**Hand-over after the visit to the assay laboratory**

They fill plates by hand all day and want a bench robot to do it: an enclosed pipetting workstation with two eight-channel heads, one for small volumes and one for large. We expect to sell about 150 a year. It is a mid-priced instrument, so cost matters, but not above reliability.

**Where it stands**
- On a bench space 750 mm wide and 700 mm deep with the door shut. A shelf hangs 950 mm above the bench, and the open door must stay under it.
- Two people lift it: 65 kg at most.
- 5 to 40 °C, 100 to 240 V without a selector, run from a PC by USB.
- Wiped daily with 70% ethanol, never sterilised.

**What it handles**
- At least ten pieces of SBS ware (127.76 x 85.48 mm foot) at once, up to 102 mm tall, all within reach of both heads.
- Standard 10 µL and 1000 µL tips, eight in a row at 9 mm. Their mouths are 3.4 and 7.4 mm, tapering 0.07 mm per mm; the large ones are 75 mm long. A full tip must be drawn in one go, adjustable in steps of 0.1 µL or finer.
- Tips must land within 0.5 mm of a well's centre.
- Driving eight large tips fully home can take 300 N.
- Used tips come off untouched and fall into a bin of at least 2 litres.

**Around the user**
- The door opens with one hand, 30 N at most, and stays where it is left. Opening it stops all motion. A stop control must be in reach with the door shut.
- If power fails, neither head may sink into the ware.
- Three powered accessories plug in near the deck. Their leads and tubes may come from beside the machine with the door shut.

The designer's answer:

**Ten plates under a shelf**

Ten pieces of ware and a bin need eleven places. I take twelve, on a pitch of 132.5 by 90.5 mm. Four across and three deep would make the machine one pitch wider than three across: 660 + 132.5 = 793 mm, over the 750 allowed. So it is three across and four deep.

Both rows must reach every column. The outer columns lie 364 mm apart and the two rows stand 32.4 mm apart, so X needs 396 mm; I give it 406. Y needs 271.5 mm and gets 300.

The shelf decides the door. A full-height door hinged under the top member would be 582 mm long and swing up to about 1260 mm. I split the front instead: a fixed upper pane, and a door hinged at 475 mm. Its lower edge is 380 mm from the hinge axis, so it rises to about 855 mm at most. A side-hinged door would swing 568 mm out in front, into the user's way.

The frame is two steel side frames, each a 2 mm plate welded to a rolled band, joined by four aluminium cross members. The members are extruded with a round outer corner and a screw port, so their only machining is sawing, drilling and tapping. Sheet work suits 150 a year, where castings would have to carry their tooling.

The deck is 10 mm aluminium plate with nests 3 mm deep. Taken as 7 mm thick throughout, over the 464 mm between its supports, it sags 300 × 464³ / (48 × 70,000 × 640 × 7³/12) = 0.5 mm under the tip force. A 6 mm plate would have 3 mm floors and sag nearly thirteen times as much. A 20 mm plate would add 10 kg and break the lifting limit.

A nest must be larger than the ware: 128.4 x 86.2 mm. That leaves 0.64 and 0.72 mm of play, so loose ware could stray 0.48 mm from the middle, nearly all of the 0.5 mm allowed at the wells. An acetal spring in one corner therefore holds each piece against the left and front walls. Its screw hole is blind, so a splash under a plate stays in the nest.

A 2 litre bin on a single nest's footprint would stand over 180 mm high, above the 127 mm at which raised large tips pass over the nest floor. Mine spreads sideways over free deck and hangs a sump through the deck; its rim is 75 mm above the nest floor.

**Moving without racking**

The X beam spans 592 mm between its Y carriages, which are only 59 mm long. Pulled from one side, it would have a ten-to-one lever to jam itself. One Y motor therefore drives a belt on each side through an 8 mm cross shaft. A 20-tooth pulley gives 40 mm a turn, and the motor's 0.65 N m makes 102 N, or 82 N at the 1.2 A its wires are planned for, against the 35 N I allow for moving the beam.

The X beam is a 100 x 40 mm box with 5 mm walls. At 300 N in mid-span it bends about 0.01 mm. The X and Y rails lie on milled seats. Inductive sensors set the zeros of X, Y and Z, and pins end their slides, with buffers on X and Y.

**300 N, and nothing sinks**

A belt on Z with the same pulley would need 300 N × 6.4 mm = 1.9 N m, and would let the head drop without power. I use a screw of 8 mm diameter and 2 mm lead. With friction of 0.15 it is about 36% efficient, so 300 N takes 0.3 × 2 / (2π × 0.36) = 0.27 N m from a motor rated at 0.42, which gives about 0.30 at the same 1.2 A. Its slope, 2 / (π × 7) = 0.09, is below the friction, so it holds itself. The price is speed: I plan on 20 mm/s.

Each head hangs on a 6 mm stainless plate, located by two dowels on its slider. The three screws that hold the pipette have loose holes. The fitter stands the bare nozzles on the deck and tightens them there, which squares the row.

**Eight pistons, one motor**

One small stepper per head lifts a block that draws eight pistons through fixed O-rings. Eight separate drives would not fit a 9 mm pitch at a middle price. The stroke is 39 mm: 6 mm pistons sweep 1103 µL and 1 mm pistons 31 µL. With a 1 mm lead and a 200-step motor, a half step moves 0.0025 mm, or 0.07 µL in the large head.

The small channels are awkward. A 1.3 mm hole 40 mm deep is thirty diameters, eight times over. I drill 4.1 mm and bond in PEEK tube, which leaves about 70 µL of dead air.

The same motor ejects. Below the blow-out stroke the block meets two rods and pushes a stripper bar down 5 mm. Eight tips at once could resist with as much as 300 N. The bar is stepped to take them in pairs, about 75 N each, plus the return springs. The last pair still gets 5 − 1 − 1.8 = 2.2 mm, and I count on a normally seated taper letting go within the 0.6 mm between steps.

**Door, wiring and wiping**

Panes are routed polycarbonate, because acrylic crazes in ethanol. Wide holes let them grow. The door weighs about 2.2 N m when level; two friction hinges hold 3.2. Two magnets keep it shut, and a sensor at each lower corner tells the controller to stop the motors. The latching stop button sits in the right front post.

The controller and an enclosed 24 V supply sit on the rear wall under an earthed steel cover, sealed with foam above and below. Three sockets face left from it for the accessories. Notches in the door and side panes pass their leads. At 29 mm high they would admit fingers to heads that press with 300 N, so the opening is 8 mm high at the door and 10 mm at the side panes. For such slots ISO 13857 asks for 20 and 80 mm to the danger; at deck height the heads stay 51 and 88 mm away. Both leave 8 mm over the deck, for leads and tubes up to 7 mm thick. The panes' wide holes leave 1 mm of play, though, and openings of 9 and 11 mm would need 80 and 100 mm. The fitter therefore rests each notch on a 7.5 mm strip laid on the deck while he tightens the screws, which makes the openings 7.5 and 9.5 mm. Plugs don't fit through: a lead is laid in with the door open, or with a side pane unscrewed.

**Making and building it**

Blocks and bars are milled from aluminium or acetal. Beams are sawn from profile, nozzles turned, pistons headed and ground. The nest spring, at 1800 a year, is worth a simple flat-parted mould. I buy motors, rails, belts, chains, hinges, feet, seals, supply and sensors.

The deck goes onto the lower members first, then the left frame with its Y guide, the upper members and the right frame. The cross shaft, X beam, belts, head plate and Z drives follow, then the tested pipettes. The wired rear wall, covers and panes close it, and the front goes on last.

**Check**

- Bench space: met, 660 by 611 mm over screws, hinges and inlet, of 750 by 700; 89 mm stay free for the rear plugs. Open door: met, about 855 mm under a shelf at 950.
- Mass: I estimate 57 kg, to be weighed.
- Ware: met for eleven pieces besides the bin. When small tips reach the floor of a low plate, the small head's mount reaches 2 mm over the next ware on the left. A mount 6 mm longer would hang 98 mm above the nest floor there, 102 − 98 = 4 mm too low for the tallest ware. Its lower edge therefore stands at 104 mm and clears that ware by 2 mm; its lowest screw sits higher still. Both rows reach every column with 4 mm to spare. Raised large tips clear 102 mm ware by 25 mm.
- Tips, full draw and 0.1 µL steps: met by the sizes above; at the tips' mouths of 3.4 and 7.4 mm the cones measure 3.45 and 7.43. Accuracy is to be tested, above all in the small head, where the dead air is seven times a full tip.
- 0.5 mm at the wells: to be tested.
- 300 N: to be tested. The motor has little torque to spare, and its bearings, the carriages and the 5 mm shoes from which the beam's ends hang must still prove themselves. The 0.30 N m holds at standstill, and a turning motor gives less: its torque at pressing speed must be worked out, and the current raised toward the rated 1.7 A, with wires to suit, if it falls short of 0.27. The motor's maker must confirm 300 N of thrust, or the shelf needs a thrust bearing. At full force the large row also sways about 0.6 mm sideways.
- Holding without power: to be tested; the screw holds itself on the friction assumed.
- Bin: met, 2.2 litres. Ejection untouched: to be tested.
- Door: met, 18 of the 30 N allowed to start it against magnets and hinge friction, then up to 15 N; it stays at any angle. Stopping on opening: to be tested. Stop control in reach: met, on the front at 650 mm.
- Mains: met, the supply has a single input range of 100 to 240 V. USB and three accessories: the opening, sockets and lead notches are there; to be tested with the controller board. The laboratory must still say whether any accessory needs a lead or tube thicker than 7 mm, and how much of the supply's 200 W the three would draw.
- 5 to 40 °C and ethanol: to be tested. Bleach must be kept off the aluminium.
- Cost: not costed. Reliability: not shown; lead nuts, O-rings and belts need an endurance run.

Two weak spots stay open. A full Z stroke of 204 mm takes ten seconds; I must ask the laboratory whether that is quick enough. With tips on, only the program stops a head from driving them into the deck. Each head needs a contact sensor, or higher end stops fitted after the squaring; neither is in the model yet. 
Before release, the lead notches must still pass a guarding check, with and without leads in them.

design.py (build123d, millimetres) builds the pieces and their assembly, and ends with product, the parts list, where each made piece names the folder of its shop programs. Its other words: bodies: what moves as one, the first standing still; joins: how the copies of a body hold; joints: a tree, each at 0 in the pose drawn; stops: copies that meet at the end of a range; couples: gears, screws, belts and cables; followers: pushed along until they touch; springs: their two ends; order: each copy with the way it comes from, and how far; show: about six seconds of the product at work; bends: pressed aside as the other moves; yearly: how many are made in a year; spec: the ratings, loads, sizes and flows of such a product; harnesses: wires and cables with their ends, holds and runs, cut to length. Part 1 of 4:

FILE: design.py
"""Dual-head pipetting workstation: enclosure, twelve-place deck, belt gantry, two Z stages, two eight-channel pipettes."""
import math
from collections import namedtuple

from build123d import *


LEFT, RIGHT, FRONT, BACK, DOWN, UP = (-1, 0, 0), (1, 0, 0), (0, -1, 0), (0, 1, 0), (0, 0, -1), (0, 0, 1)
BOTH, HANDS = (-1, 1), ("left", "right")
STANDING, HANGING = (Align.CENTER, Align.CENTER, Align.MIN), (Align.CENTER, Align.CENTER, Align.MAX)
CUT = Mode.SUBTRACT
PITCH = {2.5: 0.45, 3: 0.5, 4: 0.7, 5: 0.8, 8: 1.25}
CLEAR = {2.5: 2.9, 3: 3.4, 4: 4.5, 5: 5.5, 8: 9}
CLINCH_HOLE = {3: 4.2, 4: 5.4}
LOOSE_M3, FLAT = 3.8, 0.5


def grid(xs, ys):
    return [(x, y) for x in xs for y in ys]


def pair(half, middle=0):
    return middle - half, middle + half


def row(count, pitch, middle=0):
    return [middle + (k - (count - 1) / 2) * pitch for k in range(count)]


# Enclosure
SIDE, FACE, BOTTOM, TOP, CORNER = 325, 295, 46, 706, 30  # half width, half depth, heights, corner radius
SHEET, THIN, TAPPED, PANE, PANE_HOLE, PANE_GAP = 2, 1.5, 4, 4, 6, 1
POST = 285  # inner edge of the side frames
INNER, PANE_EDGE = SIDE - SHEET, POST - PANE_GAP
MEMBER_IN, PORT = SHEET + 1, 17  # the cross members lie 1 clear of the coated bands; their screw port, from their outer faces
SILL, HEADER, MEMBER_WALL = (60, 35), (50, 27), 5
MEMBER_Y, SILL_Z, HEADER_Z = MEMBER_IN - FACE, BOTTOM + MEMBER_IN, TOP - MEMBER_IN
CORNER_HOLES = grid(pair(-MEMBER_Y - PORT), (SILL_Z + PORT, HEADER_Z - PORT))
WINDOW, WINDOW_Z, WINDOW_NOTCH = 249, (92, 653), (136, 85, 9)  # notch: half base, half top, height
WINDOW_SCREW, WINDOW_SCREW_Z, WINDOW_STRIP = 239, (134, 438), (-9, 23, 36)  # strip: its edges and ends, from its holes
STRIP_X, STRIP_Z, PANE_STRIP, PANE_TAB = 276, (496, 655), (-9, 8, 12), (-9, 19, 12)
BEAM_BOLTS, BEAM_SCREWS, SADDLE_SCREWS = grid(pair(276), (588, 601)), grid(pair(267), [497]), grid(pair(267), [648])
TOP_PANE, TOP_HOLES, WASHER_T = 264, grid(row(3, 265), pair(254)), 1
FOOT_X, FOOT_Y = 303, 217
FEET = grid(pair(FOOT_X), pair(FOOT_Y))
FOOT_PLATE, FOOT_PLATE_T = ((-16, INNER - FOOT_X), (-13, 87)), 8  # from the foot's axis
BUTTON_X, BUTTON_Z, BUTTON_D, BUTTON_TRAVEL, BUTTON_LUGS, SPANNER_ROOM = 305, 650, 16, 2.5, 3.5, 28
HINGE_X, HINGE_Z, HINGE, HINGE_LEAF, HINGE_BARREL, HINGE_HOLE = 246, 475, 40, 5, 11, 12.5
DOOR_NOTCH, BACKER, STRIKE, STRIKE_H = (95, 47, 7), 5, 3, 14
BLOCK_W, BLOCK_H, BLOCK_T, CATCH_T, BLOCK_HOLE = 40, 24, 10, 18, 14
BLOCK_X = PANE_EDGE - BLOCK_W / 2
MAGNET_D, MAGNET_L, MAGNET_GAP, MAGNET_X, DOOR_SENSOR_X = 6, 3, 0.5, -6, 6
DOOR_IN = SHEET - FACE
DOOR_OUT = DOOR_IN - PANE

DECK, DECK_Z = (640, 583, 10), SILL_Z + SILL[1]
DECK_TOP, DECK_HOLES = DECK_Z + DECK[2], grid(pair(230), pair(245))
SBS, SBS_FLANGE, WELL = (127.76, 85.48), 2.41, 9
NEST, NEST_DEPTH, NEST_LEAD, NEST_RELIEF = (128.4, 86.2), 3, 0.8, 14
NESTS = grid(row(3, 132.5), row(4, 90.5, -57))
WARE_SHIFT = [(ware - nest) / 2 for ware, nest in zip(SBS, NEST)]  # a corner spring holds the ware against the left and front walls
LEAF_L, LEAF_H, LEAF_ROOT, LEAF_TIP, LEAF_HUB, LEAF_BED = 24, 2.5, 3.4, 2.3, 7.2, 20
LEAF_OFF, LEAF_PRELOAD, NOSE_W, NOSE_LAND = 2.7, 0.5, 4, 0.8  # its screw, from the ware's sides; its noses are drawn into the ware
BOX_H, BOX_NECK, RACK_H, SMALL_RACK_H = 57, 8, 92, 76
BIN, BIN_FOOT = ((-62, 138), (-45, 80), 70), 5  # the waste bin holds 2.2 litres and stands in the last nest
SUMP, CHUTE = (pair(55), pair(39), 67), (114, 80, 6)  # where the tips fall, its sump hangs through the deck
SUMP_MOUTH = [(low + THIN, high - THIN) for low, high in SUMP[:2]]

# Gantry: rails, belts
Rail = namedtuple("Rail", "wide high waist pitch screw sink top gap across long holes deep")
MINI, HEAVY = Rail(15, 10, 12.6, 40, 3, 4.5, 16, 4, 32, 58.8, 12.5, 4), Rail(15, 15, 11, 60, 4, 5.3, 28, 4.3, 34, 61.4, 13, 5)
SLIM = Rail(12, 8, 10, 25, 3, 4.5, 13, 3, 27, 45.4, 10, 3.5)
SKIM, RAIL_SEAT = 0.5, 16  # rails and shoes lie on milled seats, each rail against one side of its seat
PIN, PIN_HOLE, PIN_L, BESIDE, SENSOR_L, SENSOR_GAP = 6, 5.98, 20, 12.5, 25, 0.8  # stop pins and sensors stand BESIDE the rails
BUFFER, BUFFER_L, DOWEL, DOWEL_L, DOWEL_FIT = 9, 12, 4, 10, 0.02
BELT_W, BELT_T, PULLEY_R, BELT_OFF, TURN = 6, 0.63, 6.11, 13.5, 40  # GT2, 20 teeth
BELT_R = PULLEY_R + BELT_T
Motor = namedtuple("Motor", "side holes screw deep")
NEMA17, NEMA11, PILOT = Motor(42.3, 15.5, 3, 4.5), Motor(28, 11.5, 2.5, 2.5), 22
IDLER_BLOCK, IDLER_SLOTS, IDLER_ADJUST, IDLER_L = (50, 16, 8), (18, 34), 5, 11
CLAMP, CLAMP_HOLE, CLAMP_TEETH, BELT_TOOTH = (16, 20, 4), 6.5, grid(row(7, 2), [0]), (1.2, 0.8)
CHAIN_W, CHAIN_H, CHAIN_R, CHAIN_LINK, CHAIN_WALL, CHAIN_HOLES = 24, 15, 28, 20, 2.5, grid([10], pair(4))
CHAIN_BORE, CHAIN_MOUTH, CHAIN_END = 15, 14, 20
CHAIN_TOP = 2 * CHAIN_R + CHAIN_H + 1  # underside of a chain's carrier
Y_BEAM_Z, Y_BEAM_L, Y_BEAM_H, WEB, TRAY, LEDGE = 476, 576, 138, (5, 8), (40, 4), (46, 8)
LEDGE_TOP, Y_RAIL_IN, Y_RAIL_L, Y_TRAVEL = 100, 27, 360, (-215, 85)
X_BEAM, X_WALL, X_BEAM_Y = (550, 100, 40), 5, 92
GANTRY_Y, GANTRY_TOP = X_BEAM_Y + X_BEAM[2] / 2, Y_BEAM_Z + LEDGE_TOP + MINI.top
X_BEAM_Z, SHOE_Z = GANTRY_TOP - X_BEAM[1], GANTRY_TOP - SKIM
Y_RAIL_X, Y_RAIL_Y = INNER - Y_RAIL_IN, GANTRY_Y + sum(Y_TRAVEL) / 2
Y_STOPS = [GANTRY_Y + end + s * (MINI.long + BUFFER) / 2 for s, end in zip(BOTH, Y_TRAVEL)]
Y_SENSOR, Y_IDLER, SHAFT_Y, SHAFT_D = 214, -185, 266, 8
SHOE, SHOE_T, SHOE_HOLES = ((-56, 17), pair(20)), 5, grid((-48, -29), pair(10))
Y_BELT_X, SHAFT_Z = INNER - WEB[1] - BELT_OFF, SHOE_Z + SHOE_T + BELT_R
BRACKET, BRACKET_T, BRACKET_X, BRACKET_HOLES = (46, 50, 30), 5, 283, grid(pair(16), [19])
PILOT_SEAT, BEARING_HOLES, BEARING_FLANGE, BEARING_SET, COUPLING_SET = PILOT + 0.02, grid(pair(18.5), [0]), 4.5, -11, ((5, -7), (SHAFT_D, 4.5))
Y_MOTOR_L, X_MOTOR_L, MOTOR_SHAFT, MOTOR_WINDOW, SHAFT_X, SHAFT_FLATS = 60, 48, 24, (44, 44, 5), (-201, 307), (10, 38)
Y_CHAIN_X, Y_CHAIN = 301, (205, -140, 95)  # fixed end, centre of the loop, moving end
X_CHAIN = (110, -113, -2)
ANCHOR_H, ANCHOR_FLOOR, FIXED_ANCHOR, MOVING_ANCHOR, LANE = 5, 1.2, 28, 12, 3.5  # screwed cable anchors, from the chains' ends; the two bundles' lanes
X_RAIL_H, X_RAIL_L, X_BELT_H, X_MOTOR, X_IDLER, X_SENSOR, X_REACH, X_BLOCKS = 68, 530, 30, 245, -228, 250, 203, pair(31)
X_STOPS = pair(X_REACH + X_BLOCKS[1] + (HEAVY.long + BUFFER) / 2)
Y_CARRIER_HOLES, Y_CARRIER_Z = grid((252, 266), [68]), Y_BEAM_Z + TRAY[1] + CHAIN_TOP - X_BEAM_Z
Y_CARRIER = (245, 287, 314, 14, 55)  # x of the lug's end, x of the shelf's edges, lug height, shelf length

# Head, from the middle of the nozzle rows and the cover's lower edge
HEAD_X, HEAD_Z, HEAD_H, HEAD_HALF, HEAD_FRONT, HEAD_BULGE, HEAD_CORNER = 13, 355, 318, 71, -39, 7, 6
PLATE_Y, PLATE_T, PLATE_HALF = 42, 8, 66
HEAD_Y = X_BEAM_Y + SKIM - HEAVY.top - PLATE_T - PLATE_Y
COVER_SCREW, COVER_PIN, PIN_DEEP, FLOOR_EDGE, PLATE_TOP = (59, PLATE_Y + PLATE_T / 2), 3, 7, 42, HEAD_H - THIN - 0.5
COVER_HOLES = grid(pair(COVER_SCREW[0]), [COVER_SCREW[1]])  # the cover hooks on two pins above and takes two screws below
Z_RAIL_X, Z_RAIL_Z, Z_RAIL_L, SLIDER_Z, Z_STOP_X, Z_SENSOR = 54, 135, 260, 237, 43.5, 250
Z_TRAVELS = 204, 191  # each row of bare nozzles reaches the deck, on which it is squared
Z_STOPS = [(x, z) for x, travel in zip(pair(Z_STOP_X), Z_TRAVELS) for z in pair((travel + SLIM.long + PIN) / 2, SLIDER_Z - travel / 2)]
Z_SCREW, Z_SCREW_L, Z_LEAD, Z_MOTOR_L = (47.5, 7), 230, 2, 40
SLIDER, SLIDER_FOOT, SLIDER_HOLES, SLIDER_DOWELS, SLIDER_ANCHOR = (20, 42, 36), 7, grid([0], (6, 31)), grid(pair(15), [4]), 14
SHELF_Z, SHELF_T, SHELF_LEG, SHELF_FRONT, SHELF_NOTCH, SHELF_SCREWS = 267, 8, 40, -34, 24, grid(pair(Z_SCREW[0]), (14, 34))
CABLE_WINDOW, CABLE_HOLE, CABLE_SLOT, HEAD_SINK = ((6, 290), (36, 26, 8)), (59, -26), 5, 4.5
HEAD_BOARD, HEAD_BOARD_Y, HEAD_BOARD_HOLES = (46, 60), -2, grid(pair(19), pair(26))
X_RAIL_Z, X_BELT_Z = X_BEAM_Z + X_RAIL_H - HEAD_Z, X_BEAM_Z + X_BELT_H + BELT_R - HEAD_Z
X_BLOCK_HOLES = [p for x in X_BLOCKS for p in grid(pair(HEAVY.holes, x), pair(HEAVY.holes, X_RAIL_Z))]
BELT_BLOCK, BELT_BLOCK_HOLE = (26, 25, 12), 7.5
CARRIER_Z, CARRIER_X, CARRIER_HOLES = GANTRY_TOP + CHAIN_TOP - HEAD_Z, (-42, 6), (-35, -18)
MOUNT_T, MOUNT_HALF, MOUNT_LUG, MOUNT_Z, MOUNT_X, DOWEL_SLOT = 6, 25, 31, (8, SLIDER_Z + 20), 37, (1, DOWEL + DOWEL_FIT)

# Pipette, from the middle of the cylinder block's underside
PIPETTE_Z, BODY, CORE, SLIDING, SEAM, SHELL_WALL, SHELL_HOLE = -40, (30, 80), (23.6, 73.6), (23, 73), 12, 3, 4
SHELL_SHIFT = (BODY[0] - CORE[0]) / 2 - SHELL_WALL  # the screws draw block and bridge into the shell's outer front corner
PIPETTE_X = MOUNT_X - MOUNT_T - SHELL_WALL - CORE[0] / 2
CHANNELS = grid([0], row(8, WELL))
RODS, PLATE_SCREWS = [(-7.5, -18), (7.5, 18)], [(7.5, -18), (-7.5, 18)]
GUIDES, GUIDE_HOLE, GUIDE_D, GUIDE_L, GUIDE_SEAT, GUIDE_BEARING = [(-7.5, -27), (7.5, 27)], 4, 3.9, 128, 8, 30
CYLINDER_H, LAND, SPIGOT, PISTON_PLATE, PISTON_L, PISTON_HEAD = 59, 12, 7, 4, 59, 1
LINER = 4, 1.3, CYLINDER_H - LAND - SPIGOT - 0.5  # closes each small bore round its piston, which leaves 70 ul of dead air
CORD_D, CORD_L, CORD_SQUEEZE, CORD_GROOVE = 2, 68, 0.4, (70, 2.5)  # a silicone cord presses each piston's head onto its plate
CORD_TOP = PISTON_HEAD + CORD_D - CORD_SQUEEZE
STROKE, BLOW_OUT, EJECT, LEAD = 39, 3, 5, 1
DRIVE_Z, DRIVE_H, ROD_NOTCH = CYLINDER_H + 2 * PISTON_PLATE + BLOW_OUT + EJECT, 58, 8
BRIDGE_Z, BRIDGE_LEG, BRIDGE_H, BRIDGE_WEB, BRIDGE_GAP = DRIVE_Z + DRIVE_H + STROKE, 10, 18, 4, 15
BRIDGE_TOP, BRIDGE_CAP = BRIDGE_Z + BRIDGE_H, (28, 78)
LOW_SCREW, HIGH_SCREW, SHELL_SCREW, MOUNT_SCREW = 54, BRIDGE_Z + BRIDGE_LEG / 2, 7.5, 19.5
MOUNT_HOLES = [(0, LOW_SCREW), *grid(pair(MOUNT_SCREW), [HIGH_SCREW])]
ROD_D, ROD_END, ROD_TOP, HEAD_GROOVE = 4, (3, 4), DRIVE_Z + ROD_NOTCH - BLOW_OUT, (8, PISTON_HEAD + 0.1)
STRIPPER_STEPS = [(0, 4 * WELL, 0.6), (-4 * WELL, 2 * WELL, 1.2), (4 * WELL, 2 * WELL, 1.2), (0, 2 * WELL, 1.8)]  # middle, width, depth: the tips come off in pairs
SPRING_D, SPRING_WIRE, SPRING_L, SPRING_FREE, CLIP_T, CLIP_GROOVE = 5.5, 0.5, 18, 24, 0.6, (3.2, 0.65)
Nut = namedtuple("Nut", "screw flange thick barrel below above circle angles hole")
Z_NUT, PLUNGER_NUT = Nut(8, 22, 3.5, 10.2, 1.5, 13.5, 16, (45, 135, 225, 315), 3.5), Nut(5, 22, 3, 10, 5, 14, 16, (90, 270), 2.9)
PLUNGER_MOTOR_L, PLUNGER_SCREW_L, MAGNET_SEAT, MAGNET_SCREW_Z = 51, 72, (4, 10), DRIVE_H - 5
ID_BOARD, ID_Y, ID_HOLE, ID_LIFT, BOARD_T = (28, 23), -27, 10.5, 3, 1.6
# The cones are the standard tip cone 10 and tip cone 1000, widening by TAPER; the tips are tip 10 and tip 1000.
Size = namedtuple("Size", "piston head cord gland gland_l land bore spigot collar collar_l air cone cone_l seat stripper tip_bore tip_d tip_collar tip_l")
SMALL = Size(1, 1.8, 0.6, 1.96, 0.7, 1.2, 4.1, 4.5, 6, 8, 1.2, 3.1, 8, 5, 4, 3.4, 5.6, 6, 40)
LARGE = Size(6, 7.5, 1, 7.6, 1.3, 6.3, 6.3, 6.5, 8.6, 14, 3.5, 6.8, 13, 9, 7, 7.4, 8.7, 10, 75)
SIZES, TAPER, TIP_GAP, PRESS, GLUE_GAP = {"Small": SMALL, "Large": LARGE}, 0.07, 1, 0.03, 0.03

# Electronics on the rear wall
WALL, WALL_HOLES = (pair(309), (78, 674)), grid(pair(298), (120, 380, 645))
BAY_X, BAY_Z, BAY_DEPTH, BAY_FLANGE, BAY_GAP, BAY_NOTCH, SOCKET_OPENING = (-165, 268), (96, 474), 45, 14, 0.5, 14, (17, 7.5)
BAY, CORNER_RELIEF, CORNER_GAP = (BAY_X, BAY_Z, BAY_DEPTH, BAY_FLANGE, BAY_GAP), 3.5, 0.1
BAY_HOLES, BAY_NOTCHES = grid((BAY_X[0] - 9, BAY_X[1] + 9), (115, 455)), (-120, 190, 245)
SEAL_X, SEAL_W, SEAL_T, SEAL_SQUEEZE, SEAL_SLIT = (BAY_X[0] + THIN, BAY_X[1] - THIN), 40, 3, 1, 1
BOARD, BOARD_AT, BOARD_LIFT = (130, 210), (-97, 222), 10.5
BOARD_HOLES = grid((-45, 59), row(3, 99))
SOCKETS, SOCKET_X, USB = row(3, 67), 6.5 - BOARD[0] / 2, (-24, -90)
SUPPLY, SUPPLY_AT, SUPPLY_HOLES, SUPPLY_DEEP = (115, 215, 30), (120, 322), grid(pair(25), pair(75)), 4
INLET_AT, INLET, INLET_HOLES = (222, 250), (27.5, 47.5), grid(pair(20), [0])
WALL_STUDS, COVER_STUD = [(240, 190), (150, 150), (100, 500)], (160, 450)  # a stud each for the incoming earth, the supply's bond and the cover's
STUD_NUT, RING_T, LOCK_T = 3.2, 0.8, 0.9
VENTS = grid(row(9, 10, 15), (125, 400))
TIE_H, SADDLE_REACH, BUSH_D, LEAD_HOLE = 4, 9, 10, (307, -260)
POWER_D, SIGNAL_D, LOOM_D, BRANCH_D, SPUR_D, LEAD_D = 6, 4.7, 4.4, 3.9, 2.9, 1.8  # bundles of 20, 12, 14, 8, 6 and 2 wires


def facing(way, points, x=None):
    """A place at each point, with its z along way."""
    return [Plane(p, x_dir=x, z_dir=way).location for p in points]


def above(z, points):
    return [Pos(x, y, z) for x, y in points]


def below(z, points):
    return [Pos(x, y, z) * Rot(180, 0, 0) for x, y in points]


def within(frames, places):
    return [frame * place for frame in frames for place in places]


def block(xs, ys, zs, mode=Mode.ADD):
    with Locations([tuple(sum(span) / 2 for span in (xs, ys, zs))]):
        Box(*(abs(b - a) for a, b in (xs, ys, zs)), mode=mode)


def panel(xs, ys, radius=0, mode=Mode.ADD):
    size = abs(xs[1] - xs[0]), abs(ys[1] - ys[0])
    with Locations((sum(xs) / 2, sum(ys) / 2)):
        return RectangleRounded(*size, radius, mode=mode) if radius else Rectangle(*size, mode=mode)


def rod(d, z0, z1, mode=Mode.ADD):
    with Locations((0, 0, z0)):
        Cylinder(d / 2, z1 - z0, align=STANDING, mode=mode)


def drill(places, d, depth):
    with Locations(*places):
        Cylinder(d / 2, depth, align=HANGING, mode=CUT)


def tap_blind(places, m, depth):
    drill(places, m, depth)
    drill(places, m - PITCH[m], depth + 2 * PITCH[m])


def ream_blind(places, d, depth):
    drill(places, d, depth)
    drill(places, round(d - 0.2, 1), depth + 0.7)


def countersink(places, m, depth):
    with Locations(*places):
        CounterSinkHole(CLEAR[m] / 2, 1.12 * m, depth, 90)


def turned(outline):
    with BuildPart() as piece:
        with BuildSketch(Plane.XZ):
            Polygon(*outline, align=None)
        revolve(axis=Axis.Z)
    return piece.part


def flange_holes(nut, x=0, y=0):
    return [(x + nut.circle / 2 * math.cos(a), y + nut.circle / 2 * math.sin(a)) for a in map(math.radians, nut.angles)]


def folded(middle, radius, thick):
    """The section of a bent sheet, from its middle line and inner bend radius."""
    with BuildSketch() as section:
        with BuildLine():
            FilletPolyline(*middle, radius=radius + thick / 2)
        trace(line_width=thick)
    return section.sketch


def tray_lines(xs, ys, deep, flange=0, gap=0):
    """The middle lines of a tray that is open toward z = 0: across x, with its flanges, and across y."""
    (x0, x1), (y0, y1), h = xs, ys, THIN / 2
    left, right = ([(x0 - flange, h), (x0 + h, h)], [(x1 - h, h), (x1 + flange, h)]) if flange else ([(x0 + h, 0)], [(x1 - h, 0)])
    return [*left, (x0 + h, deep - h), (x1 - h, deep - h), *right], [(y0 + h, gap), (y0 + h, deep - h), (y1 - h, deep - h), (y1 - h, gap)]


def wall_span(span):
    return span[0] + THIN + CORNER_GAP, span[1] - THIN - CORNER_GAP


def make_tray(xs, ys, deep, *edges):
    """Its walls meet at their inner edges, and the corners are welded tight. The beads aren't drawn"""
    with BuildPart() as tray:
        for line, plane, (start, end) in zip(tray_lines(xs, ys, deep, *edges), (Plane.XZ.offset(-sum(ys) / 2), Plane.YZ.offset(sum(xs) / 2)), (ys, xs)):
            with BuildSketch(plane):
                add(folded(line, THIN, THIN))
            extrude(amount=(end - start) / 2 - CORNER_RELIEF, both=True)
            with BuildSketch(plane):
                add(folded(line, THIN, THIN))
                panel(pair(TOP), (deep - CORNER_RELIEF, deep), mode=CUT)
            extrude(amount=(end - start) / 2 - THIN - CORNER_GAP, both=True)
    return tray.part


# ---------------------------------------------------------------- enclosure
def make_side_plate():
    with BuildPart() as plate:
        with BuildSketch():
            panel(pair(FACE), (BOTTOM, TOP), CORNER)
            panel(pair(WINDOW), WINDOW_Z, 7, CUT)
        extrude(amount=SHEET)
        for m, points in (8, CORNER_HOLES), (5, BEAM_BOLTS), (3, BEAM_SCREWS + SADDLE_SCREWS):
            drill(above(SHEET, points), CLEAR[m], SHEET)
    return plate.part


def make_band(side):
    with BuildPart() as band:
        with BuildSketch(Plane.YZ):
            panel(pair(FACE), (BOTTOM, TOP), CORNER)
            offset(amount=-SHEET, mode=CUT)
        extrude(amount=INNER - POST)
        drill(below(BOTTOM, [(x - POST, y) for x, y in FEET[2:]]), CLEAR[8], SHEET)
        drill(facing((0, side, 0), [(x - POST, side * FACE, z) for x, z in WALL_HOLES[3:]]), CLINCH_HOLE[4], SHEET)
        if side > 0:
            drill(facing(FRONT, [(BUTTON_X - POST, -FACE, BUTTON_Z)]), BUTTON_D + 0.2, SHEET)
    return band.part


def make_strip(size, heights, hole, thick):
    inner, outer, end = size
    with BuildPart() as strip:
        with BuildSketch():
            panel((inner, outer), pair((heights[1] - heights[0]) / 2 + end), 3)
        extrude(amount=thick)
        drill(above(thick, grid([0], pair((heights[1] - heights[0]) / 2))), hole, thick)
    return strip.part


def make_window_strip():
    return make_strip(WINDOW_STRIP, WINDOW_SCREW_Z, 4, TAPPED)


def make_pane_tab():
    with BuildPart() as tab:
        add(make_strip(PANE_TAB, STRIP_Z, 4, TAPPED))
        drill(above(TAPPED, grid([BUTTON_X - STRIP_X], pair(BUTTON_Z - sum(STRIP_Z) / 2))), SPANNER_ROOM, TAPPED)  # for the stop button's nut
    return tab.part


def make_foot_plate():
    with BuildPart() as plate:
        with BuildSketch():
            panel(*FOOT_PLATE, 4)
        extrude(amount=FOOT_PLATE_T / 2, both=True)
        rod(8, *pair(FOOT_PLATE_T), CUT)
    return plate.part


def make_pane_strip():
    return make_strip(PANE_STRIP, STRIP_Z, CLEAR[4], SHEET)


def member_section(size):
    """The hollow profile of a cross member: its round corner lies in the bands' corners."""
    with BuildSketch() as outside:
        panel((0, FACE), (0, FACE), CORNER - MEMBER_IN)
        panel((0, size[0]), (0, size[1]), mode=Mode.INTERSECT)
    with BuildSketch() as hollow:
        panel((PORT + 8, size[0] - MEMBER_WALL), (MEMBER_WALL, size[1] - MEMBER_WALL), 2)
    with BuildSketch() as section:
        add(outside.sketch)
        add(hollow.sketch, mode=CUT)
        with Locations((PORT, PORT)):
            Circle((8 - PITCH[8]) / 2, mode=CUT)
    return section.sketch


def make_member(size, holes):
    with BuildPart() as member:
        with BuildSketch(Plane.YZ):
            add(member_section(size))
        extrude(amount=INNER, both=True)
        for s in BOTH:
            drill(facing((s, 0, 0), [(s * INNER, PORT, PORT)]), 8, 22)
        drill(holes, 4, MEMBER_WALL)
    return member.part


def make_sill():
    return make_member(SILL, above(SILL[1], [(x, y - MEMBER_Y) for x, y in DECK_HOLES if y < 0]))


def make_header():
    return make_member(HEADER, below(0, [(x, y - MEMBER_Y) for x, y in TOP_HOLES if y < 0]))


def make_pane(half, heights, radius, holes, notch=None):
    with BuildPart() as pane:
        with BuildSketch() as outline:
            panel(pair(half), heights, radius)
            if notch:
                base, top, high = notch
                low = heights[0]
                Polygon((-base, low), (base, low), (top, low + high), (-top, low + high), align=None, mode=CUT)
                fillet(outline.vertices().filter_by_position(Axis.X, -base - 1, base + 1), 5)
        extrude(amount=PANE)
        drill(above(PANE, holes), PANE_HOLE, PANE)  # wide holes let the pane grow
    return pane.part


def hinge_holes(leaf):
    return grid([x for middle in pair(HINGE_X) for x in pair(HINGE_HOLE, middle)], [HINGE_Z + leaf * HINGE_HOLE])


def make_side_pane():
    return make_pane(WINDOW - PANE_GAP, (WINDOW_Z[0] + PANE_GAP, WINDOW_Z[1] - PANE_GAP), 6, grid(pair(WINDOW_SCREW), WINDOW_SCREW_Z), WINDOW_NOTCH)


def make_top_pane():
    return make_pane(PANE_EDGE, pair(TOP_PANE), 6, TOP_HOLES)


def make_front_pane():
    return make_pane(PANE_EDGE, (HINGE_Z + PANE_GAP, TOP - SHEET - HEADER[1]), 5, grid(pair(STRIP_X), STRIP_Z) + hinge_holes(1))


def make_door():
    low = DECK_TOP + PANE_GAP
    grips = grid([x for middle in pair(BLOCK_X) for x in pair(BLOCK_HOLE, middle)], [low + BLOCK_H / 2])
    return make_pane(PANE_EDGE, (low, HINGE_Z - PANE_GAP), 2, grips + hinge_holes(-1), DOOR_NOTCH)


def make_hinge_backer():
    with BuildPart() as backer:
        with BuildSketch():
            RectangleRounded(HINGE, 14, 3)
        extrude(amount=BACKER)
        drill(above(BACKER, grid(pair(HINGE_HOLE), [0])), 4, BACKER)
    return backer.part


def make_door_block():
    with BuildPart() as grip:
        with BuildSketch():
            RectangleRounded(BLOCK_W, BLOCK_H, 2)
        extrude(amount=-BLOCK_T)
        tap_blind(above(0, grid(pair(BLOCK_HOLE), [0])), 3, 6)
    return grip.part


def make_strike():
    with BuildPart() as strike:
        with BuildSketch():
            RectangleRounded(BLOCK_W, STRIKE_H, 2)
        extrude(amount=STRIKE)
        countersink(above(STRIKE, grid(pair(BLOCK_HOLE), [0])), 3, STRIKE)
    return strike.part


def make_catch_block():
    with BuildPart() as catch:
        with BuildSketch():
            panel(pair(BLOCK_W / 2), (0, CATCH_T), 2)
        extrude(amount=BLOCK_H)
        screws = above(BLOCK_H, grid(pair(BLOCK_HOLE), [CATCH_T / 2]))
        drill(screws, CLEAR[4], BLOCK_H)
        drill(screws, 8, 5)
        drill(facing(FRONT, [(MAGNET_X, 0, BLOCK_H / 2)]), MAGNET_D + 0.1, MAGNET_L + MAGNET_GAP)
        drill(facing(FRONT, [(DOOR_SENSOR_X, 0, BLOCK_H / 2)]), 5, CATCH_T)
    return catch.part


def leaf_seats():
    return shifted([shift + side / 2 + LEAF_OFF for shift, side in zip(WARE_SHIFT, SBS)], NESTS)


def leaf_beds():
    """The middle and the direction of the room for each arm of a nest's spring."""
    x, y = NEST[0] / 2, NEST[1] / 2
    return ((x - LEAF_BED / 2, y), 0), ((x, y - LEAF_BED / 2), 90)


def make_deck():
    with BuildPart() as nest:  # SBS nest, with a lead-in and relieved corners
        with BuildSketch():
            Rectangle(*NEST)
        extrude(amount=-NEST_DEPTH)
        with BuildSketch():
            Rectangle(NEST[0] + 2 * NEST_LEAD, NEST[1] + 2 * NEST_LEAD)
        extrude(amount=-NEST_LEAD, taper=45)
        with GridLocations(*NEST, 2, 2):
            Cylinder(NEST_RELIEF / 2, NEST_DEPTH, align=HANGING)
        with BuildSketch():
            for middle, turn in leaf_beds():
                with Locations(middle):
                    SlotCenterToCenter(LEAF_BED, NEST_RELIEF, rotation=turn)
        extrude(amount=-NEST_DEPTH)
    with BuildPart() as deck:
        with BuildSketch():
            RectangleRounded(*DECK[:2], 3)
            with Locations(shifted(WARE_SHIFT, NESTS[-1:])):
                RectangleRounded(*CHUTE, mode=CUT)
        extrude(amount=DECK[2])
        with Locations(*above(DECK[2], NESTS)):
            add(nest.part, mode=CUT)
        tap_blind(above(DECK[2] - NEST_DEPTH, leaf_seats()), 3, 4.2)  # blind, so that the nests hold a spill
        countersink(above(DECK[2], DECK_HOLES), 4, DECK[2])
        for x in pair(BLOCK_X):
            drill(above(DECK[2], grid(pair(BLOCK_HOLE, x), [DOOR_IN + STRIKE + CATCH_T / 2])), 4, DECK[2])
    return deck.part


def make_nest_spring():
    """Two arms below the deck's face; the ramp on each nose leads the ware in, and the nose presses it with about 4 N."""
    side, nose = -LEAF_ROOT / 2, -LEAF_OFF - LEAF_PRELOAD
    with BuildPart() as spring:
        with BuildSketch():
            Polygon((0, side), (0, -side), (-LEAF_L, side + LEAF_TIP), (-LEAF_L, side), align=None)
        extrude(amount=LEAF_H)
        with BuildSketch(Plane.YZ.offset(-LEAF_L)):
            Polygon((side, 0), (side, LEAF_H), (nose, NOSE_LAND), (nose, 0), align=None)
        extrude(amount=NOSE_W)
        mirror(about=Plane((0, 0, 0), z_dir=(1, -1, 0)))
        rod(LEAF_HUB, 0, LEAF_H)
        rod(CLEAR[3], 0, LEAF_H, CUT)
    return spring.part


def shifted(origin, points):
    return [(origin[0] + x, origin[1] + y) for x, y in points]


def make_rear_wall():
    with BuildPart() as wall:
        with BuildSketch():
            panel(*WALL, 5)
            with Locations(INLET_AT):
                RectangleRounded(*INLET, 1.5, mode=CUT)
            with Locations(shifted(BOARD_AT, [USB])):
                RectangleRounded(16, 16, 1.5, mode=CUT)
            with Locations(VENTS):
                SlotOverall(40, 3, rotation=90, mode=CUT)
        extrude(amount=THIN)
        drill(above(THIN, WALL_HOLES + shifted(SUPPLY_AT, SUPPLY_HOLES)), 5, THIN)
        drill(above(THIN, BAY_HOLES + shifted(BOARD_AT, BOARD_HOLES)), CLINCH_HOLE[3], THIN)
        drill(above(THIN, shifted(INLET_AT, INLET_HOLES)), CLEAR[3], THIN)
        drill(above(THIN, WALL_STUDS), 4, THIN)
    return wall.part


def socket_openings():
    """Height and distance from the rear wall of the middle of each module socket."""
    return grid([BOARD_AT[1] + y for y in SOCKETS], [BOARD_LIFT + BOARD_T + 6.25])


def make_bay_cover():
    left, top = BAY_X[0], BAY_Z[1]
    with BuildPart() as cover:
        add(make_tray(*BAY))
        for y, z in socket_openings():
            block((left, left + THIN), pair(SOCKET_OPENING[0], y), pair(SOCKET_OPENING[1], z), CUT)
        for x in BAY_NOTCHES:
            block(pair(BAY_NOTCH / 2, x), (top - THIN, top), (0, BAY_NOTCH), CUT)
        drill(above(THIN, BAY_HOLES), LOOSE_M3, THIN)
        drill(above(BAY_DEPTH, [COVER_STUD]), 4, THIN)
    return cover.part


def make_bay_seal():
    """Lies under the bay cover's top, presses on the wall and closes round the three bundles"""
    with BuildPart() as seal:
        with BuildSketch():
            panel(SEAL_X, (-SEAL_SQUEEZE, SEAL_W))
            for x, d in zip(BAY_NOTCHES, (LOOM_D, POWER_D, SIGNAL_D)):
                panel(pair(SEAL_SLIT / 2, x), (-SEAL_SQUEEZE, TIE_H + d / 2), mode=CUT)
                with Locations((x, TIE_H + d / 2)):
                    Circle(d / 2, mode=CUT)
        extrude(amount=SEAL_T)
    return seal.part


def make_deck_seal():
    """Fills the gap between the bay cover and the deck"""
    with BuildPart() as seal:
        block(SEAL_X, (0, SEAL_W), (-SEAL_T, 0))
    return seal.part


def make_waste_bin():
    xs, (front, back), high = BIN
    with BuildPart() as hopper:
        add(make_tray(xs, (-back, -front), high))
        block(*SUMP_MOUTH, (0, high), CUT)
    return hopper.part


def make_bin_foot():  # the SBS footprint
    with BuildPart() as foot:
        with BuildSketch():
            RectangleRounded(*SBS, 3)
            panel(*SUMP_MOUTH, mode=CUT)
        extrude(amount=BIN_FOOT)
    return foot.part


# ---------------------------------------------------------------- gantry
def rail_holes(rail, length, middle=0):
    return row(int((length - 12) // rail.pitch) + 1, rail.pitch, middle)


def square(half, x=0, y=0):
    return grid(pair(half, x), pair(half, y))


def y_beam_section(side):
    with BuildSketch() as section:
        for wide, heights in (WEB[0], (0, Y_BEAM_H)), (WEB[1], (LEDGE_TOP, Y_BEAM_H)), (TRAY[0], (0, TRAY[1])), (LEDGE[0], (LEDGE_TOP - LEDGE[1], LEDGE_TOP)):
            panel((0, -side * wide), heights)
        fillet(section.vertices(), 1)
    return section.sketch


def make_y_beam(side):
    def from_outside(points):
        return facing((side, 0, 0), [(0, y, z - Y_BEAM_Z) for y, z in points])

    def on_ledge(x, ys):
        return above(LEDGE_TOP, grid([side * (x - INNER)], ys))

    with BuildPart() as beam:
        with BuildSketch(Plane.XZ):
            add(y_beam_section(side))
        extrude(amount=Y_BEAM_L / 2, both=True)
        with BuildSketch(Plane.XY.offset(LEDGE_TOP)):
            with Locations((-side * (Y_RAIL_IN + (RAIL_SEAT - MINI.wide) / 2), Y_RAIL_Y)):
                SlotCenterToCenter(Y_RAIL_L, RAIL_SEAT, rotation=90)
        extrude(amount=-SKIM, mode=CUT)
        drill(from_outside(BEAM_BOLTS), 5, WEB[1])
        drill(from_outside(BEAM_SCREWS), 3, WEB[0])
        drill(from_outside([(Y_IDLER - slot, SHAFT_Z) for slot in IDLER_SLOTS]), 4, WEB[1])
        drill(on_ledge(Y_RAIL_X, rail_holes(MINI, Y_RAIL_L, Y_RAIL_Y)), MINI.screw, LEDGE[1])
        drill(on_ledge(Y_RAIL_X - BESIDE, Y_STOPS), PIN_HOLE, LEDGE[1])
        for y, x in BRACKET_HOLES:
            drill(on_ledge(BRACKET_X + x, [SHAFT_Y + y]), 4, LEDGE[1])
        if side < 0:
            drill(on_ledge(Y_RAIL_X - BESIDE, [Y_SENSOR]), 5, LEDGE[1])
            drill(on_ledge(LEAD_HOLE[0], LEAD_HOLE[1:]), BUSH_D, LEDGE_TOP)
        else:
            drill(below(0, [(Y_CHAIN_X - INNER + x, Y_CHAIN[0] + y) for y, x in (*CHAIN_HOLES, (FIXED_ANCHOR, 0))]), 3, TRAY[1])
    return beam.part


def make_x_beam():
    long, high, deep = X_BEAM
    with BuildPart() as beam:
        block(pair(long / 2), (0, high), (-deep, 0))
        block(pair(long / 2), (X_WALL, high - X_WALL), (X_WALL - deep, -X_WALL), CUT)
        block(pair(long / 2), pair(RAIL_SEAT / 2, X_RAIL_H + (RAIL_SEAT - HEAVY.wide) / 2), (-SKIM, 0), CUT)
        for s in BOTH:
            block((s * (Y_RAIL_X + SHOE[0][0] - 1), s * long / 2), (high - SKIM, high), (-deep, 0), CUT)
        with BuildSketch(Plane.XY.offset(-deep)):  # the motor goes in through the back
            with Locations((X_MOTOR, X_BELT_H)):
                RectangleRounded(*MOTOR_WINDOW)
        extrude(amount=X_WALL, mode=CUT)
        drill(above(0, [(X_MOTOR, X_BELT_H)]), PILOT + 0.2, X_WALL)
        drill(above(0, square(NEMA17.holes, X_MOTOR, X_BELT_H)), CLEAR[3], X_WALL)
        drill(above(0, grid(rail_holes(HEAVY, X_RAIL_L), [X_RAIL_H]) + [(X_IDLER - slot, X_BELT_H) for slot in IDLER_SLOTS]), 4, X_WALL)
        drill(above(0, grid(X_STOPS, [X_RAIL_H - BESIDE])), PIN_HOLE, X_WALL)
        drill(above(0, [(X_SENSOR, X_RAIL_H + BESIDE)]), 5, X_WALL)
        drill(below(-deep, [(X_SENSOR, X_RAIL_H + BESIDE)]), 12, X_WALL)
        drill(below(-deep, Y_CARRIER_HOLES), 3, X_WALL)
        drill(facing(BACK, [(s * (Y_RAIL_X + x), high, y - deep / 2) for s in BOTH for x, y in SHOE_HOLES]), 4, X_WALL)
        drill(facing(BACK, [(X_CHAIN[0] + x, high, y - deep / 2) for x, y in (*CHAIN_HOLES, (FIXED_ANCHOR, 0))]), 3, X_WALL)
    return beam.part


def make_beam_shoe():
    with BuildPart() as shoe:
        with BuildSketch():
            panel(*SHOE, 3)
        extrude(amount=SHOE_T)
        drill(above(SHOE_T, SHOE_HOLES), 5, SHOE_T)
        drill(above(SHOE_T, square(MINI.holes)), CLEAR[3], SHOE_T)
        drill(above(SHOE_T, grid(pair(CLAMP_HOLE, Y_BELT_X - Y_RAIL_X), [0])), 3, SHOE_T)
    return shoe.part


def make_shaft_bracket():
    """An angle that takes the NEMA 17 motor on one side of the machine and the KFL08 flange bearing on the other."""
    long, high, foot = BRACKET
    base = Y_BEAM_Z + LEDGE_TOP - SHAFT_Z
    with BuildPart() as bracket:
        block(pair(long / 2), (base, base + high), (0, BRACKET_T))
        block(pair(long / 2), (base, base + BRACKET_T), (0, foot))
        drill(below(0, [(0, 0)]), PILOT_SEAT, BRACKET_T)
        drill(below(0, BEARING_HOLES), 4, BRACKET_T)
        drill(below(0, square(NEMA17.holes)), CLEAR[3], BRACKET_T)
        drill(facing(FRONT, [(x, base, z) for x, z in BRACKET_HOLES]), CLEAR[4], BRACKET_T)
    return bracket.part


def make_idler_block():
    long, wide, thick = IDLER_BLOCK
    with BuildPart() as slide:
        with BuildSketch():
            panel((-wide / 2, long - wide / 2), pair(wide / 2), 3)
            with Locations(grid(IDLER_SLOTS, [0])):  # the slots tension the belt
                SlotCenterToCenter(IDLER_ADJUST, CLEAR[4], mode=CUT)
        extrude(amount=thick)
        drill(above(thick, [(0, 0)]), 4, thick)
    return slide.part


def make_belt_clamp():
    with BuildPart() as clamp:
        with BuildSketch():
            RectangleRounded(*CLAMP[:2], 2)
        extrude(amount=-CLAMP[2])
        block(pair(CLAMP[0]), pair(BELT_W / 2 + 0.8), (-BELT_T, 0), CUT)
        with BuildSketch(Plane.XY.offset(-BELT_T)):
            with Locations(CLAMP_TEETH):  # grooves for the GT2 teeth
                SlotCenterToCenter(BELT_W, BELT_TOOTH[0], rotation=90)
        extrude(amount=-BELT_TOOTH[1], mode=CUT)
        drill(above(0, grid([0], pair(CLAMP_HOLE))), CLEAR[3], CLAMP[2])
    return clamp.part


def make_belt_block():
    wide, long, thick = BELT_BLOCK
    with BuildPart() as arm:
        block(pair(wide / 2), (0, long), (0, thick))
        drill(above(thick, grid([0], pair(CLAMP_HOLE, HEAVY.top - SKIM - BELT_OFF))), 3, thick)
        tap_blind(facing(FRONT, [(x, 0, thick / 2) for x in pair(BELT_BLOCK_HOLE)]), 4, 10)
    return arm.part


def make_y_carrier():
    (end, x0, x1, high, long), chain = Y_CARRIER, X_BEAM_Y + X_BEAM[2] - Y_CHAIN[2]
    with BuildPart() as carrier:
        with BuildSketch(Plane.YZ.offset(x0)):
            add(folded([(high, -SHEET / 2), (SHEET / 2, -SHEET / 2), (SHEET / 2, long)], SHEET, SHEET))
        extrude(amount=x1 - x0, dir=RIGHT)
        block((end, x0), (2 * SHEET, high), (-SHEET, 0))
        block((end, x0 - 6), (SHEET, high), (-SHEET, 0))
        drill(above(0, shifted((0, -Y_CARRIER_Z), Y_CARRIER_HOLES)), CLEAR[3], SHEET)
        drill(facing(FRONT, [(Y_CHAIN_X + x, 0, chain + y) for y, x in CHAIN_HOLES]), CLEAR[3], SHEET)
        drill(facing(FRONT, [(Y_CHAIN_X, 0, chain - MOVING_ANCHOR)]), 3, SHEET)
    return carrier.part


# ---------------------------------------------------------------- head
def make_head_plate():
    def on_edge(way, y, xs):
        return facing(way, [(x, y, -PLATE_T / 2) for x in xs])

    with BuildPart() as plate:
        with BuildSketch():
            panel(pair(PLATE_HALF), (THIN, PLATE_TOP))
            panel((CARRIER_X[0] - 6, CARRIER_X[1] + 6), (CARRIER_Z, PLATE_TOP + 10), 5.5, CUT)
            with Locations(CABLE_WINDOW[0]):
                RectangleRounded(*CABLE_WINDOW[1], mode=CUT)
        extrude(amount=-PLATE_T)
        drill(above(0, grid(pair(Z_RAIL_X), rail_holes(SLIM, Z_RAIL_L, Z_RAIL_Z))), SLIM.screw, PLATE_T)
        drill(above(0, Z_STOPS), PIN_HOLE, PLATE_T)
        drill(above(0, grid(pair(Z_STOP_X), [Z_SENSOR])), 5, PLATE_T)
        drill(above(0, X_BLOCK_HOLES + shifted((0, SHELF_Z), SHELF_SCREWS)), CLEAR[4], PLATE_T)
        drill(above(0, X_BLOCK_HOLES), 7.5, HEAD_SINK)
        countersink(above(0, grid(pair(BELT_BLOCK_HOLE), [X_BELT_Z + BELT_BLOCK[2] / 2])), 4, PLATE_T)
        tap_blind(on_edge(FRONT, THIN, pair(COVER_SCREW[0])) + on_edge(BACK, CARRIER_Z, CARRIER_HOLES), 3, 8)
        ream_blind(on_edge(BACK, PLATE_TOP, pair(COVER_SCREW[0])), COVER_PIN - DOWEL_FIT, PIN_DEEP)
    return plate.part


def make_motor_shelf():
    """An angle, whose leg lies on the head plate behind the motors."""
    with BuildPart() as shelf:
        block(pair(PLATE_HALF + 1), (SHELF_FRONT, PLATE_Y), (0, SHELF_T))
        with BuildSketch(Plane.XZ.offset(-PLATE_Y)):
            panel(pair(PLATE_HALF + 1), (0, SHELF_LEG))
            panel(pair(SHELF_NOTCH), (SHELF_T + 2, 2 * SHELF_LEG), 8, CUT)
        extrude(amount=SHELF_T)
        for s in BOTH:
            drill(above(SHELF_T, [(s * Z_SCREW[0], Z_SCREW[1])]), PILOT + 0.2, SHELF_T)
            drill(above(SHELF_T, square(NEMA17.holes, s * Z_SCREW[0], Z_SCREW[1])), CLEAR[3], SHELF_T)
            drill(above(SHELF_T, [(s * CABLE_HOLE[0], CABLE_HOLE[1])]), BUSH_D, SHELF_T)
            block(pair(CABLE_SLOT / 2, s * CABLE_HOLE[0]), (SHELF_FRONT, CABLE_HOLE[1]), (0, SHELF_T), CUT)
        drill(above(SHELF_T, shifted((0, HEAD_BOARD_Y), HEAD_BOARD_HOLES)), 2.5, SHELF_T)
        drill(facing(BACK, [(x, PLATE_Y, z) for x, z in SHELF_SCREWS]), 4, SHELF_T)
    return shelf.part


def on_slider(points, off=0):
    """Places on the side of a slider that takes the mount plate."""
    return facing(LEFT, [(MOUNT_X - Z_RAIL_X - off, y, z) for y, z in points])


def make_z_slider():
    """Lies on a Z carriage; turned over, the same piece serves the other side."""
    wide, high, deep = SLIDER
    side, x, z = MOUNT_X - Z_RAIL_X, Z_SCREW[0] - Z_RAIL_X, PLATE_Y - SLIM.top - Z_SCREW[1]
    with BuildPart() as slider:
        block((side, SLIM.across / 2), pair(high / 2), (0, SLIDER_FOOT))
        block((side, side + wide), pair(high / 2), (0, deep))
        drill(above(deep, square(SLIM.holes)), CLEAR[3], deep)
        drill(above(deep, square(SLIM.holes)), 6, deep - SLIDER_FOOT)
        drill(facing(BACK, [(x, high / 2, z)]), Z_NUT.barrel + 0.3, high)
        for s in BOTH:
            tap_blind(facing((0, s, 0), [(a, s * high / 2, b) for a, b in flange_holes(Z_NUT, x, z)]), 3, 5.5)
        tap_blind(on_slider(SLIDER_HOLES), 4, 9.5)
        ream_blind(on_slider(SLIDER_DOWELS), DOWEL - DOWEL_FIT, DOWEL_L / 2)
        tap_blind(facing(RIGHT, [(side + wide, 0, SLIDER_ANCHOR)]), 3, 5)
    return slider.part


def on_mount(points):
    """Where places on a slider's side fall on the mount plate."""
    return [(PLATE_Y - SLIM.top - out, SLIDER_Z + up) for up, out in points]


def make_mount_plate():
    hole, slot = on_mount(SLIDER_DOWELS)
    with BuildPart() as mount:
        with BuildSketch() as outline:
            panel(pair(MOUNT_HALF), MOUNT_Z)
            panel((0, MOUNT_LUG), pair(MOUNT_Z[1] - SLIDER_Z, SLIDER_Z))
            fillet(outline.vertices(), 2.5)
            with Locations(slot):
                SlotCenterToCenter(*DOWEL_SLOT, rotation=90, mode=CUT)
        extrude(amount=MOUNT_T)
        drill(above(MOUNT_T, [hole]), DOWEL + DOWEL_FIT, MOUNT_T)
        drill(above(MOUNT_T, on_mount(SLIDER_HOLES)), CLEAR[4], MOUNT_T)
        drill(above(MOUNT_T, shifted((0, PIPETTE_Z), MOUNT_HOLES)), LOOSE_M3, MOUNT_T)  # tightened while the nozzles stand on the deck
    return mount.part


def make_x_carrier():
    y = GANTRY_Y - HEAD_Y
    with BuildPart() as carrier:
        with BuildSketch():
            panel(CARRIER_X, (PLATE_Y - 2, y + CHAIN_W / 2 + 2), 3)
        extrude(amount=SHEET)
        drill(above(SHEET, grid(CARRIER_HOLES, [COVER_SCREW[1]])), CLEAR[3], SHEET)
        drill(above(SHEET, [(X_CHAIN[2] - HEAD_X - along, y + across) for along, across in CHAIN_HOLES]), CLEAR[3], SHEET)
        drill(above(SHEET, [(X_CHAIN[2] - HEAD_X + MOVING_ANCHOR, y)]), 3, SHEET)
    return carrier.part


def head_outline(inset):
    with BuildSketch() as outline:
        with BuildLine():
            ThreePointArc((-HEAD_HALF, HEAD_FRONT), (0, HEAD_FRONT - HEAD_BULGE), (HEAD_HALF, HEAD_FRONT))
            Polyline((HEAD_HALF, HEAD_FRONT), (HEAD_HALF, PLATE_Y + inset), (-HEAD_HALF, PLATE_Y + inset), (-HEAD_HALF, HEAD_FRONT))
        make_face()
        fillet(outline.vertices().group_by(Axis.Y)[0], HEAD_CORNER)
        if inset:
            offset(amount=-inset)
    return outline.sketch


def make_head_cover():
    with BuildPart() as cover:
        with BuildSketch():
            add(head_outline(0))
            add(head_outline(THIN), mode=CUT)
        extrude(amount=HEAD_H)
    return cover.part


def make_head_lid(edge=-HEAD_HALF):
    with BuildPart() as lid:
        with BuildSketch():
            add(head_outline(THIN))
            panel(pair(PLATE_HALF), (0, PLATE_Y + PLATE_T + 2), 2)
            panel((edge, HEAD_HALF), pair(HEAD_H), mode=Mode.INTERSECT)
        extrude(amount=THIN)
        drill(above(THIN, COVER_HOLES), LOOSE_M3, THIN)
    return lid.part


def make_head_floor():
    return make_head_lid(FLOOR_EDGE)


# ---------------------------------------------------------------- pipettes
def shell_screws(front, *heights):
    return facing(FRONT, [(SHELL_SCREW, -front, z) for z in heights])


def make_cylinder_block(size):
    with BuildPart() as cylinders:
        Box(*BODY, SEAM, align=STANDING)
        with BuildSketch():
            RectangleRounded(*CORE, 1)
        extrude(amount=CYLINDER_H)
        drill(above(CYLINDER_H, CHANNELS), size.land, LAND)
        drill(above(CYLINDER_H, CHANNELS), size.gland, size.gland_l)  # squeezes the O-ring by 15 to 20%
        drill(below(0, CHANNELS), size.bore, CYLINDER_H - LAND)
        ream_blind(below(0, CHANNELS), size.spigot, SPIGOT + 0.5)
        ream_blind(above(CYLINDER_H, GUIDES), GUIDE_HOLE, GUIDE_SEAT)
        drill(above(CYLINDER_H, RODS), ROD_D + 0.2, CYLINDER_H)
        tap_blind(above(CYLINDER_H, PLATE_SCREWS), 3, 9)
        tap_blind(shell_screws(CORE[1] / 2, LOW_SCREW), 3, 7)
        for s in BOTH:
            tap_blind(facing((s, 0, 0), [(s * CORE[0] / 2, 0, LOW_SCREW)]), 3, 6)
    return cylinders.part


def rod_notches():
    with BuildSketch() as notches:
        with Locations([(x + math.copysign(4, x), y) for x, y in RODS]):
            SlotCenterToCenter(8, 8)
    return notches.sketch


def make_channel_plate(hole, screws):
    with BuildPart() as plate:
        with BuildSketch():
            RectangleRounded(*SLIDING, 1)
            add(rod_notches(), mode=CUT)
        extrude(amount=PISTON_PLATE)
        drill(above(PISTON_PLATE, CHANNELS), hole, PISTON_PLATE)
        drill(above(PISTON_PLATE, GUIDES), CLEAR[4], PISTON_PLATE)
        countersink(screws, 3, PISTON_PLATE)
    return plate.part


def make_seal_plate(size):
    """Keeps the O-rings in their seats, and leads the pistons into them."""
    hole = size.piston + 0.1
    with BuildPart() as plate:
        add(make_channel_plate(hole, above(PISTON_PLATE, PLATE_SCREWS)))
        with Locations(*above(PISTON_PLATE, CHANNELS)):
            CounterSinkHole(hole / 2, size.spigot / 2 + 0.5, PISTON_PLATE, 90)
    return plate.part


def make_piston_plate(size):
    """Traps the pistons' heads under the drive block, and lets them find their line."""
    return make_channel_plate(size.piston + 0.2, below(0, PLATE_SCREWS))


def make_bore_liner():
    return make_ring(*LINER)


def make_piston_cord():
    return make_ring(CORD_D, 0, CORD_L)


def make_guide_rod():
    with BuildPart() as guide_rod:
        rod(GUIDE_D, 0, GUIDE_L)
        chamfer(guide_rod.edges().filter_by(GeomType.CIRCLE), 0.3)
    return guide_rod.part


def piston_lead(size):
    return size.piston / 10 + 0.1


def make_piston(size):
    with BuildPart() as piston:
        rod(size.piston, -PISTON_L, 0)
        chamfer(piston.edges().sort_by(Axis.Z)[0], piston_lead(size))
        rod(size.head, 0, PISTON_HEAD)
    return piston.part


def make_drive_block():
    with BuildPart() as drive:
        with BuildSketch():
            RectangleRounded(*SLIDING, 3)
        extrude(amount=DRIVE_H)
        extrude(rod_notches(), ROD_NOTCH, mode=CUT)
        block(pair(HEAD_GROOVE[0] / 2), pair(CORE[1]), (0, HEAD_GROOVE[1]), CUT)
        with BuildSketch():
            SlotOverall(*CORD_GROOVE, rotation=90)
        extrude(amount=CORD_TOP, mode=CUT)
        drill(below(0, GUIDES), GUIDE_HOLE, GUIDE_BEARING)
        drill(above(DRIVE_H, GUIDES), CLEAR[4], DRIVE_H - GUIDE_BEARING)
        drill(above(DRIVE_H, [(0, 0)]), PLUNGER_NUT.barrel + 0.2, DRIVE_H - 6)
        drill(above(DRIVE_H, [(0, 0)]), PLUNGER_NUT.screw + 1, DRIVE_H)
        drill(above(DRIVE_H, [(0, ID_Y)]), *MAGNET_SEAT)
        drill(facing(FRONT, [(0, -SLIDING[1] / 2, MAGNET_SCREW_Z)]), 3, SLIDING[1] / 2 + ID_Y)
        tap_blind(below(0, PLATE_SCREWS), 3, 9)
        tap_blind(above(DRIVE_H, flange_holes(PLUNGER_NUT)), 2.5, 8)
    return drive.part

def make_motor_bridge():
    with BuildPart() as bridge:
        with BuildSketch():
            RectangleRounded(*CORE, 1)
        extrude(amount=BRIDGE_LEG)
        block(pair(BRIDGE_CAP[0] / 2), pair(BRIDGE_CAP[1] / 2), (BRIDGE_LEG, BRIDGE_H))
        block(pair(BODY[0]), pair(BRIDGE_GAP), (0, BRIDGE_H - BRIDGE_WEB), CUT)
        drill(above(BRIDGE_H, [(0, 0)]), PILOT + 0.2, BRIDGE_WEB)
        drill(above(BRIDGE_H, square(NEMA11.holes)), CLEAR[2.5], BRIDGE_WEB)
        drill(above(BRIDGE_H, [(0, ID_Y)]), 5.5, BRIDGE_H)
        ream_blind(below(0, GUIDES), GUIDE_HOLE, GUIDE_SEAT)
        tap_blind(above(BRIDGE_H, grid(pair(ID_HOLE), [ID_Y])), 2.5, 5)
        tap_blind(shell_screws(CORE[1] / 2, BRIDGE_LEG / 2), 3, 7)
        for s in BOTH:
            tap_blind(facing((s, 0, 0), [(s * CORE[0] / 2, y, BRIDGE_LEG / 2) for y in pair(MOUNT_SCREW)]), 3, 6)
    return bridge.part


def make_pipette_shell():
    with BuildPart() as shell:
        with BuildSketch(Plane.XY.offset(SEAM)):
            Rectangle(*BODY)
            offset(amount=-SHELL_WALL, mode=CUT)
        extrude(amount=BRIDGE_Z + BRIDGE_LEG - SEAM)
        drill(shell_screws(BODY[1] / 2, LOW_SCREW, HIGH_SCREW), SHELL_HOLE, SHELL_WALL)
        drill(facing(RIGHT, [(BODY[0] / 2, y, z) for y, z in MOUNT_HOLES]), SHELL_HOLE, BODY[0])
    return shell.part


def tip_top(size):
    return -size.collar_l - size.stripper - TIP_GAP
